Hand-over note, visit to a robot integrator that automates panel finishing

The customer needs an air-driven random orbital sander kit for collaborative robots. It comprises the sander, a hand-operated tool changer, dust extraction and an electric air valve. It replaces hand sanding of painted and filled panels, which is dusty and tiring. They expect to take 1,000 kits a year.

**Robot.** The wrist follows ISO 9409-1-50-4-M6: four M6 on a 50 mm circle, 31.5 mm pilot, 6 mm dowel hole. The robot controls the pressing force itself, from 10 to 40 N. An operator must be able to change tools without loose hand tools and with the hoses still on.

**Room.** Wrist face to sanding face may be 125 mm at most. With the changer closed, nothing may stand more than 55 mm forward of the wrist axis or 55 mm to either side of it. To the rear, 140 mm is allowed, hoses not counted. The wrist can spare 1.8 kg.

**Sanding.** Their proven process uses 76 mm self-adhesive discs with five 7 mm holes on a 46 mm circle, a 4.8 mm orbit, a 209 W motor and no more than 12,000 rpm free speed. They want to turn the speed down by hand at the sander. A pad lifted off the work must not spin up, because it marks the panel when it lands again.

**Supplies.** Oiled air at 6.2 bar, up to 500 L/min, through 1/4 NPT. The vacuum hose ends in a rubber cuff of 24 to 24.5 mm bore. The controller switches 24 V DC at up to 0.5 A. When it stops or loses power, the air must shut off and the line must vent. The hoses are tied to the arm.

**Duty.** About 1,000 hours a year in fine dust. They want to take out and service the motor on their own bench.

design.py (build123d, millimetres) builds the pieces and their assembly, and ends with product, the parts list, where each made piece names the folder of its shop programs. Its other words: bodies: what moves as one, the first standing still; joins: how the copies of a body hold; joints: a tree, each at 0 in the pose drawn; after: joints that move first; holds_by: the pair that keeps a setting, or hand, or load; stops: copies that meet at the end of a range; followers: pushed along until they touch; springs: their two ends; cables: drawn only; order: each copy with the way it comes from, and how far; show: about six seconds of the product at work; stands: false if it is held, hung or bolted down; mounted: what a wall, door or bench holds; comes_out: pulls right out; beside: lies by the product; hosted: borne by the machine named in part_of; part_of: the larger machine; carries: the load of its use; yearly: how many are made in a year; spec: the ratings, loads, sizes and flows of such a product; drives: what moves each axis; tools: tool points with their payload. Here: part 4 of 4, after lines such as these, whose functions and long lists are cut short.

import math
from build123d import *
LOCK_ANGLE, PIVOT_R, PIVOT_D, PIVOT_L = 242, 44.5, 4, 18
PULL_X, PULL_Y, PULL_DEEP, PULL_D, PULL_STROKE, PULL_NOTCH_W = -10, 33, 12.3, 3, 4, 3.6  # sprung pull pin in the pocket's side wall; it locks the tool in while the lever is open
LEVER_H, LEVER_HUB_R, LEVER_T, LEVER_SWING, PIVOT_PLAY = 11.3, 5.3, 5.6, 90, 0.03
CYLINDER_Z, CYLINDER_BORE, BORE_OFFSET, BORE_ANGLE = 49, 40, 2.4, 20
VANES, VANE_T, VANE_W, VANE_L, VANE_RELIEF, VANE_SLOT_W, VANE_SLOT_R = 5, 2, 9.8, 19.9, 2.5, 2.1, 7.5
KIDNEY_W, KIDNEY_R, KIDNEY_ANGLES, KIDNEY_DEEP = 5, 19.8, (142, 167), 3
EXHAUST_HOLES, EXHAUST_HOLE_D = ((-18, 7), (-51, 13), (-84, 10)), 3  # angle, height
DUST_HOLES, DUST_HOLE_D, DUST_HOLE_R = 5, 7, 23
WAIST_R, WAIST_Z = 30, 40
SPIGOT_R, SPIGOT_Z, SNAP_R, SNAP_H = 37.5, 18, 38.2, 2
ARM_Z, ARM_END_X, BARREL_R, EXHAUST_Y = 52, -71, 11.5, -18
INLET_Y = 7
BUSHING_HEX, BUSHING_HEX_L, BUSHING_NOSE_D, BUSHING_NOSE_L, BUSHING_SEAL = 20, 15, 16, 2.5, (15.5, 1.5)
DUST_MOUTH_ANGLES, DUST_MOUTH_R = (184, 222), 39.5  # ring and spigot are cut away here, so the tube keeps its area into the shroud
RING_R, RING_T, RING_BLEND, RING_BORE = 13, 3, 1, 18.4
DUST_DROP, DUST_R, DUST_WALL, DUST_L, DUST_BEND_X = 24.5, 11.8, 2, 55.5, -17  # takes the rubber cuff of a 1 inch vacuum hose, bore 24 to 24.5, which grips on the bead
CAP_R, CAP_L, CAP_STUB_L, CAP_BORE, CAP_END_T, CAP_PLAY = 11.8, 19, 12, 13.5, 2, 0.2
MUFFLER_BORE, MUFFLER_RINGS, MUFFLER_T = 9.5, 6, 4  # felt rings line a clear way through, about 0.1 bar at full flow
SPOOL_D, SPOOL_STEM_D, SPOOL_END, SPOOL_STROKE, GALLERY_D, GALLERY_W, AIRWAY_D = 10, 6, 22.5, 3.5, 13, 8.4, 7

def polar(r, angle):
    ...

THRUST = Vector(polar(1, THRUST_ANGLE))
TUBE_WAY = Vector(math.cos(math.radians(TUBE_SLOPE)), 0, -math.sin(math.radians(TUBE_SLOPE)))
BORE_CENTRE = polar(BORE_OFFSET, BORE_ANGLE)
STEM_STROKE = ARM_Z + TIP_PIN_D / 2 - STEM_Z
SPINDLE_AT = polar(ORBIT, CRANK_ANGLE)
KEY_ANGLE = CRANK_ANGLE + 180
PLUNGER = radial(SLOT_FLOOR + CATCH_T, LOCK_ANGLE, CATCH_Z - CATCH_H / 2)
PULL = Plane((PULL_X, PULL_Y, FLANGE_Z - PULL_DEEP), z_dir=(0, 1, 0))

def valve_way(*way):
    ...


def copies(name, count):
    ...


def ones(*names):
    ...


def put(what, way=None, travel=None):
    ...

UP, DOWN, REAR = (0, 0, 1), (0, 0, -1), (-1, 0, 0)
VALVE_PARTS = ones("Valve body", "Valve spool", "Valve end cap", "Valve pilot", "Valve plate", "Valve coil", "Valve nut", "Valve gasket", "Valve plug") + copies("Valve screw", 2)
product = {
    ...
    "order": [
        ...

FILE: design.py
        # Each motor bearing is pressed on by its bare inner ring; the outer rings slide in their seats
        {"group": "cartridge", "steps": [
            put(["Shaft-1"]), put(["@spindle"], DOWN, 21), put(["Bore circlip-1"], DOWN, 10), put(["@lock"], UP, 46), put(ones("Lower bearing inner", "Lower bearing outer"), UP, 45),
            put(["Lower end plate-1"], UP, 45), put(["Rotor key-1"], (*polar(1, KEY_ANGLE), 0), 25), put(["Rotor-1"], UP, 33), put(copies("Vane", VANES), UP, 33),
            put(["@cylinder"], UP, 35), put(["@upper end"], UP, 13), put(["Wave washer-1"], UP, 12), put(ones("Upper bearing inner", "Upper bearing outer"), UP, 10),
            put(["Shaft circlip-1"], UP, 5)]},
        {"group": "regulator", "steps": [put(["Regulator-1"]), put(["Lower regulator O-ring-1"], UP, 26), put(["Upper regulator O-ring-1"], UP, 8)]},
        {"group": "stem", "steps": [put(["Valve stem-1"]), put(["Stem O-ring-1"], UP, 9)]},
        {"group": "tool half", "steps": [put(["Tool plate-1"]), put(["Anvil spring-1"], -THRUST, 34), put(["Anvil-1"], -THRUST, 22), put(["Anvil screw-1"], THRUST, 52),
                                         *[put([f"Plunger body-{k}", f"Plunger ball-{k}"], DOWN, 15) for k in (2, 3)]]},
        {"group": "bushing", "steps": [put(["Inlet bushing-1"]), put(["Bushing O-ring-1"], (1, 0, 0), 14)]},
        {"group": "muffler", "steps": [put(["Muffler cap-1"]), *[put([ring], (1, 0, 0), 32) for ring in copies("Muffler felt", MUFFLER_RINGS)]]},
        # Backing and cushion are moulded on, one after the other
        {"group": "pad", "steps": [put(["Pad stud-1"]), put(["Pad backing-1"], DOWN, 10), put(["Pad cushion-1"], DOWN, 10), put(["Pad face-1"], DOWN, 5),
                                   put(["Abrasive disc-1"], DOWN, 5), put(["Pad washer-1"], UP, 12)]},
        # The lock ring draws the cartridge in while its pin runs in the housing's groove; the pad is tightened against the flat spanner that comes with such sanders
        {"group": "sander", "steps": [
            put(["Housing-1"]), put(["@cartridge"], DOWN, 65), put(["@regulator"], DOWN, 52), put(["Shaft circlip-2"], UP, 20), put(["Valve seat-1"], REAR, 16),
            put(["Tip valve-1"], REAR, 27), put(["Valve spring-1"], REAR, 12), put(["@bushing"], REAR, 15), put(["@stem"], UP, 35), put(["Shroud-1"], DOWN, 28),
            put(["Dust outlet-1"], -TUBE_WAY, 18), put(["@muffler"], REAR, 55), put(["@pad"], DOWN, 18),
            put(["Head liner-1"], UP, 10), put(["Clamp body-1"], UP, 22), put(["Hinge pin-1"], (0, -1, 0), 62), put(["Clamp strap-1"], (1, 0, 0), 48),
            put(copies("Strap screw", 3), UP, 28), put(["Throttle screw-1"], UP, 22), put(["@tool half"], UP, 6), put(["Tool dowel-1"], UP, 20), put(copies("Tool screw", 4), UP, 24)]},
        {"group": "catch", "steps": [put(["Catch block-1"]), put(ones("Plunger body", "Plunger ball"), -PLUNGER.z_dir, 12)]},
        put(["Robot plate-1"]), put(["Pilot boss-1"], UP, 9), put(["@catch"], PLUNGER.z_dir, 25), put(copies("Catch screw", 2), UP, 15), put(copies("Flange screw", 4), DOWN, 25),
        put(["@sander"], REAR, 100), put(ones("Pull pin body", "Pull pin"), PULL.z_dir, 24), put(["Lever-1"], (*polar(1, LOCK_ANGLE + 10), 0), 25), put(["Pivot pin-1"], UP, 25),
        put(VALVE_PARTS, UP, 30), put(["Quick plug-1"], valve_way(0, -1, 0), 12), put(ones("Silencer", "Silencer disc"), valve_way(0, -1, 0), 12),
    ],
    "show": [
        {"move": {"spool": SPOOL_STROKE}, "seconds": 0.2},
        {"move": {"motor": 2160, "pad": -1800}, "seconds": 3, "steady": True},
        {"move": {"spool": 0}, "seconds": 0.2},
        {"move": {"lever": LEVER_SWING}, "seconds": 0.7},
        {"move": {"pull pin": PULL_STROKE}, "seconds": 0.3},
        {"move": {"tool change": 60}, "seconds": 0.9},
        {"move": {"tool change": 0}, "seconds": 0.8},
        {"move": {"pull pin": 0}, "seconds": 0.2},
        {"move": {"lever": 0}, "seconds": 0.6},
    ],
    "spec": {
        "grams": 1500,
        "volts": 24,
        "watts": 3,
        "mates": [["Robot plate-1", "PCD 50"], ["Inlet bushing-1", "1/4 NPT"]],
        "flows": [
            {"of": "air", "bar": 6.2, "in": [ARM_END_X - BUSHING_HEX_L + 2, INLET_Y, ARM_Z], "out": [*polar(KIDNEY_R, KIDNEY_ANGLES[0]), CYLINDER_Z + KIDNEY_DEEP / 2],
             "open": {"throttle": 0}, "shut": {"throttle": 360 * (STEM_STROKE + 0.5)}, "bore": 3},
            {"of": "air", "bar": 0.5, "in": [*(Vector(BORE_CENTRE) + Vector(polar(CYLINDER_BORE / 2 + 1, EXHAUST_HOLES[2][0])))][:2] + [CYLINDER_Z + EXHAUST_HOLES[2][1]],
             "out": [ARM_END_X - RING_T - CAP_L + 1, EXHAUST_Y, ARM_Z], "bore": 3},
            {"of": "air", "bar": 0, "in": [SPINDLE_AT[0] + DUST_HOLE_R, SPINDLE_AT[1], 2], "out": [ARM_END_X - DUST_L + 2, EXHAUST_Y, ARM_Z - DUST_DROP], "bore": 5},
            {"of": "air", "bar": 0, "in": [*polar(WAIST_R, sum(DUST_MOUTH_ANGLES) / 2), SPIGOT_Z], "out": [ARM_END_X - DUST_L + 2, EXHAUST_Y, ARM_Z - DUST_DROP], "bore": 8.5},
        ],
    },
}
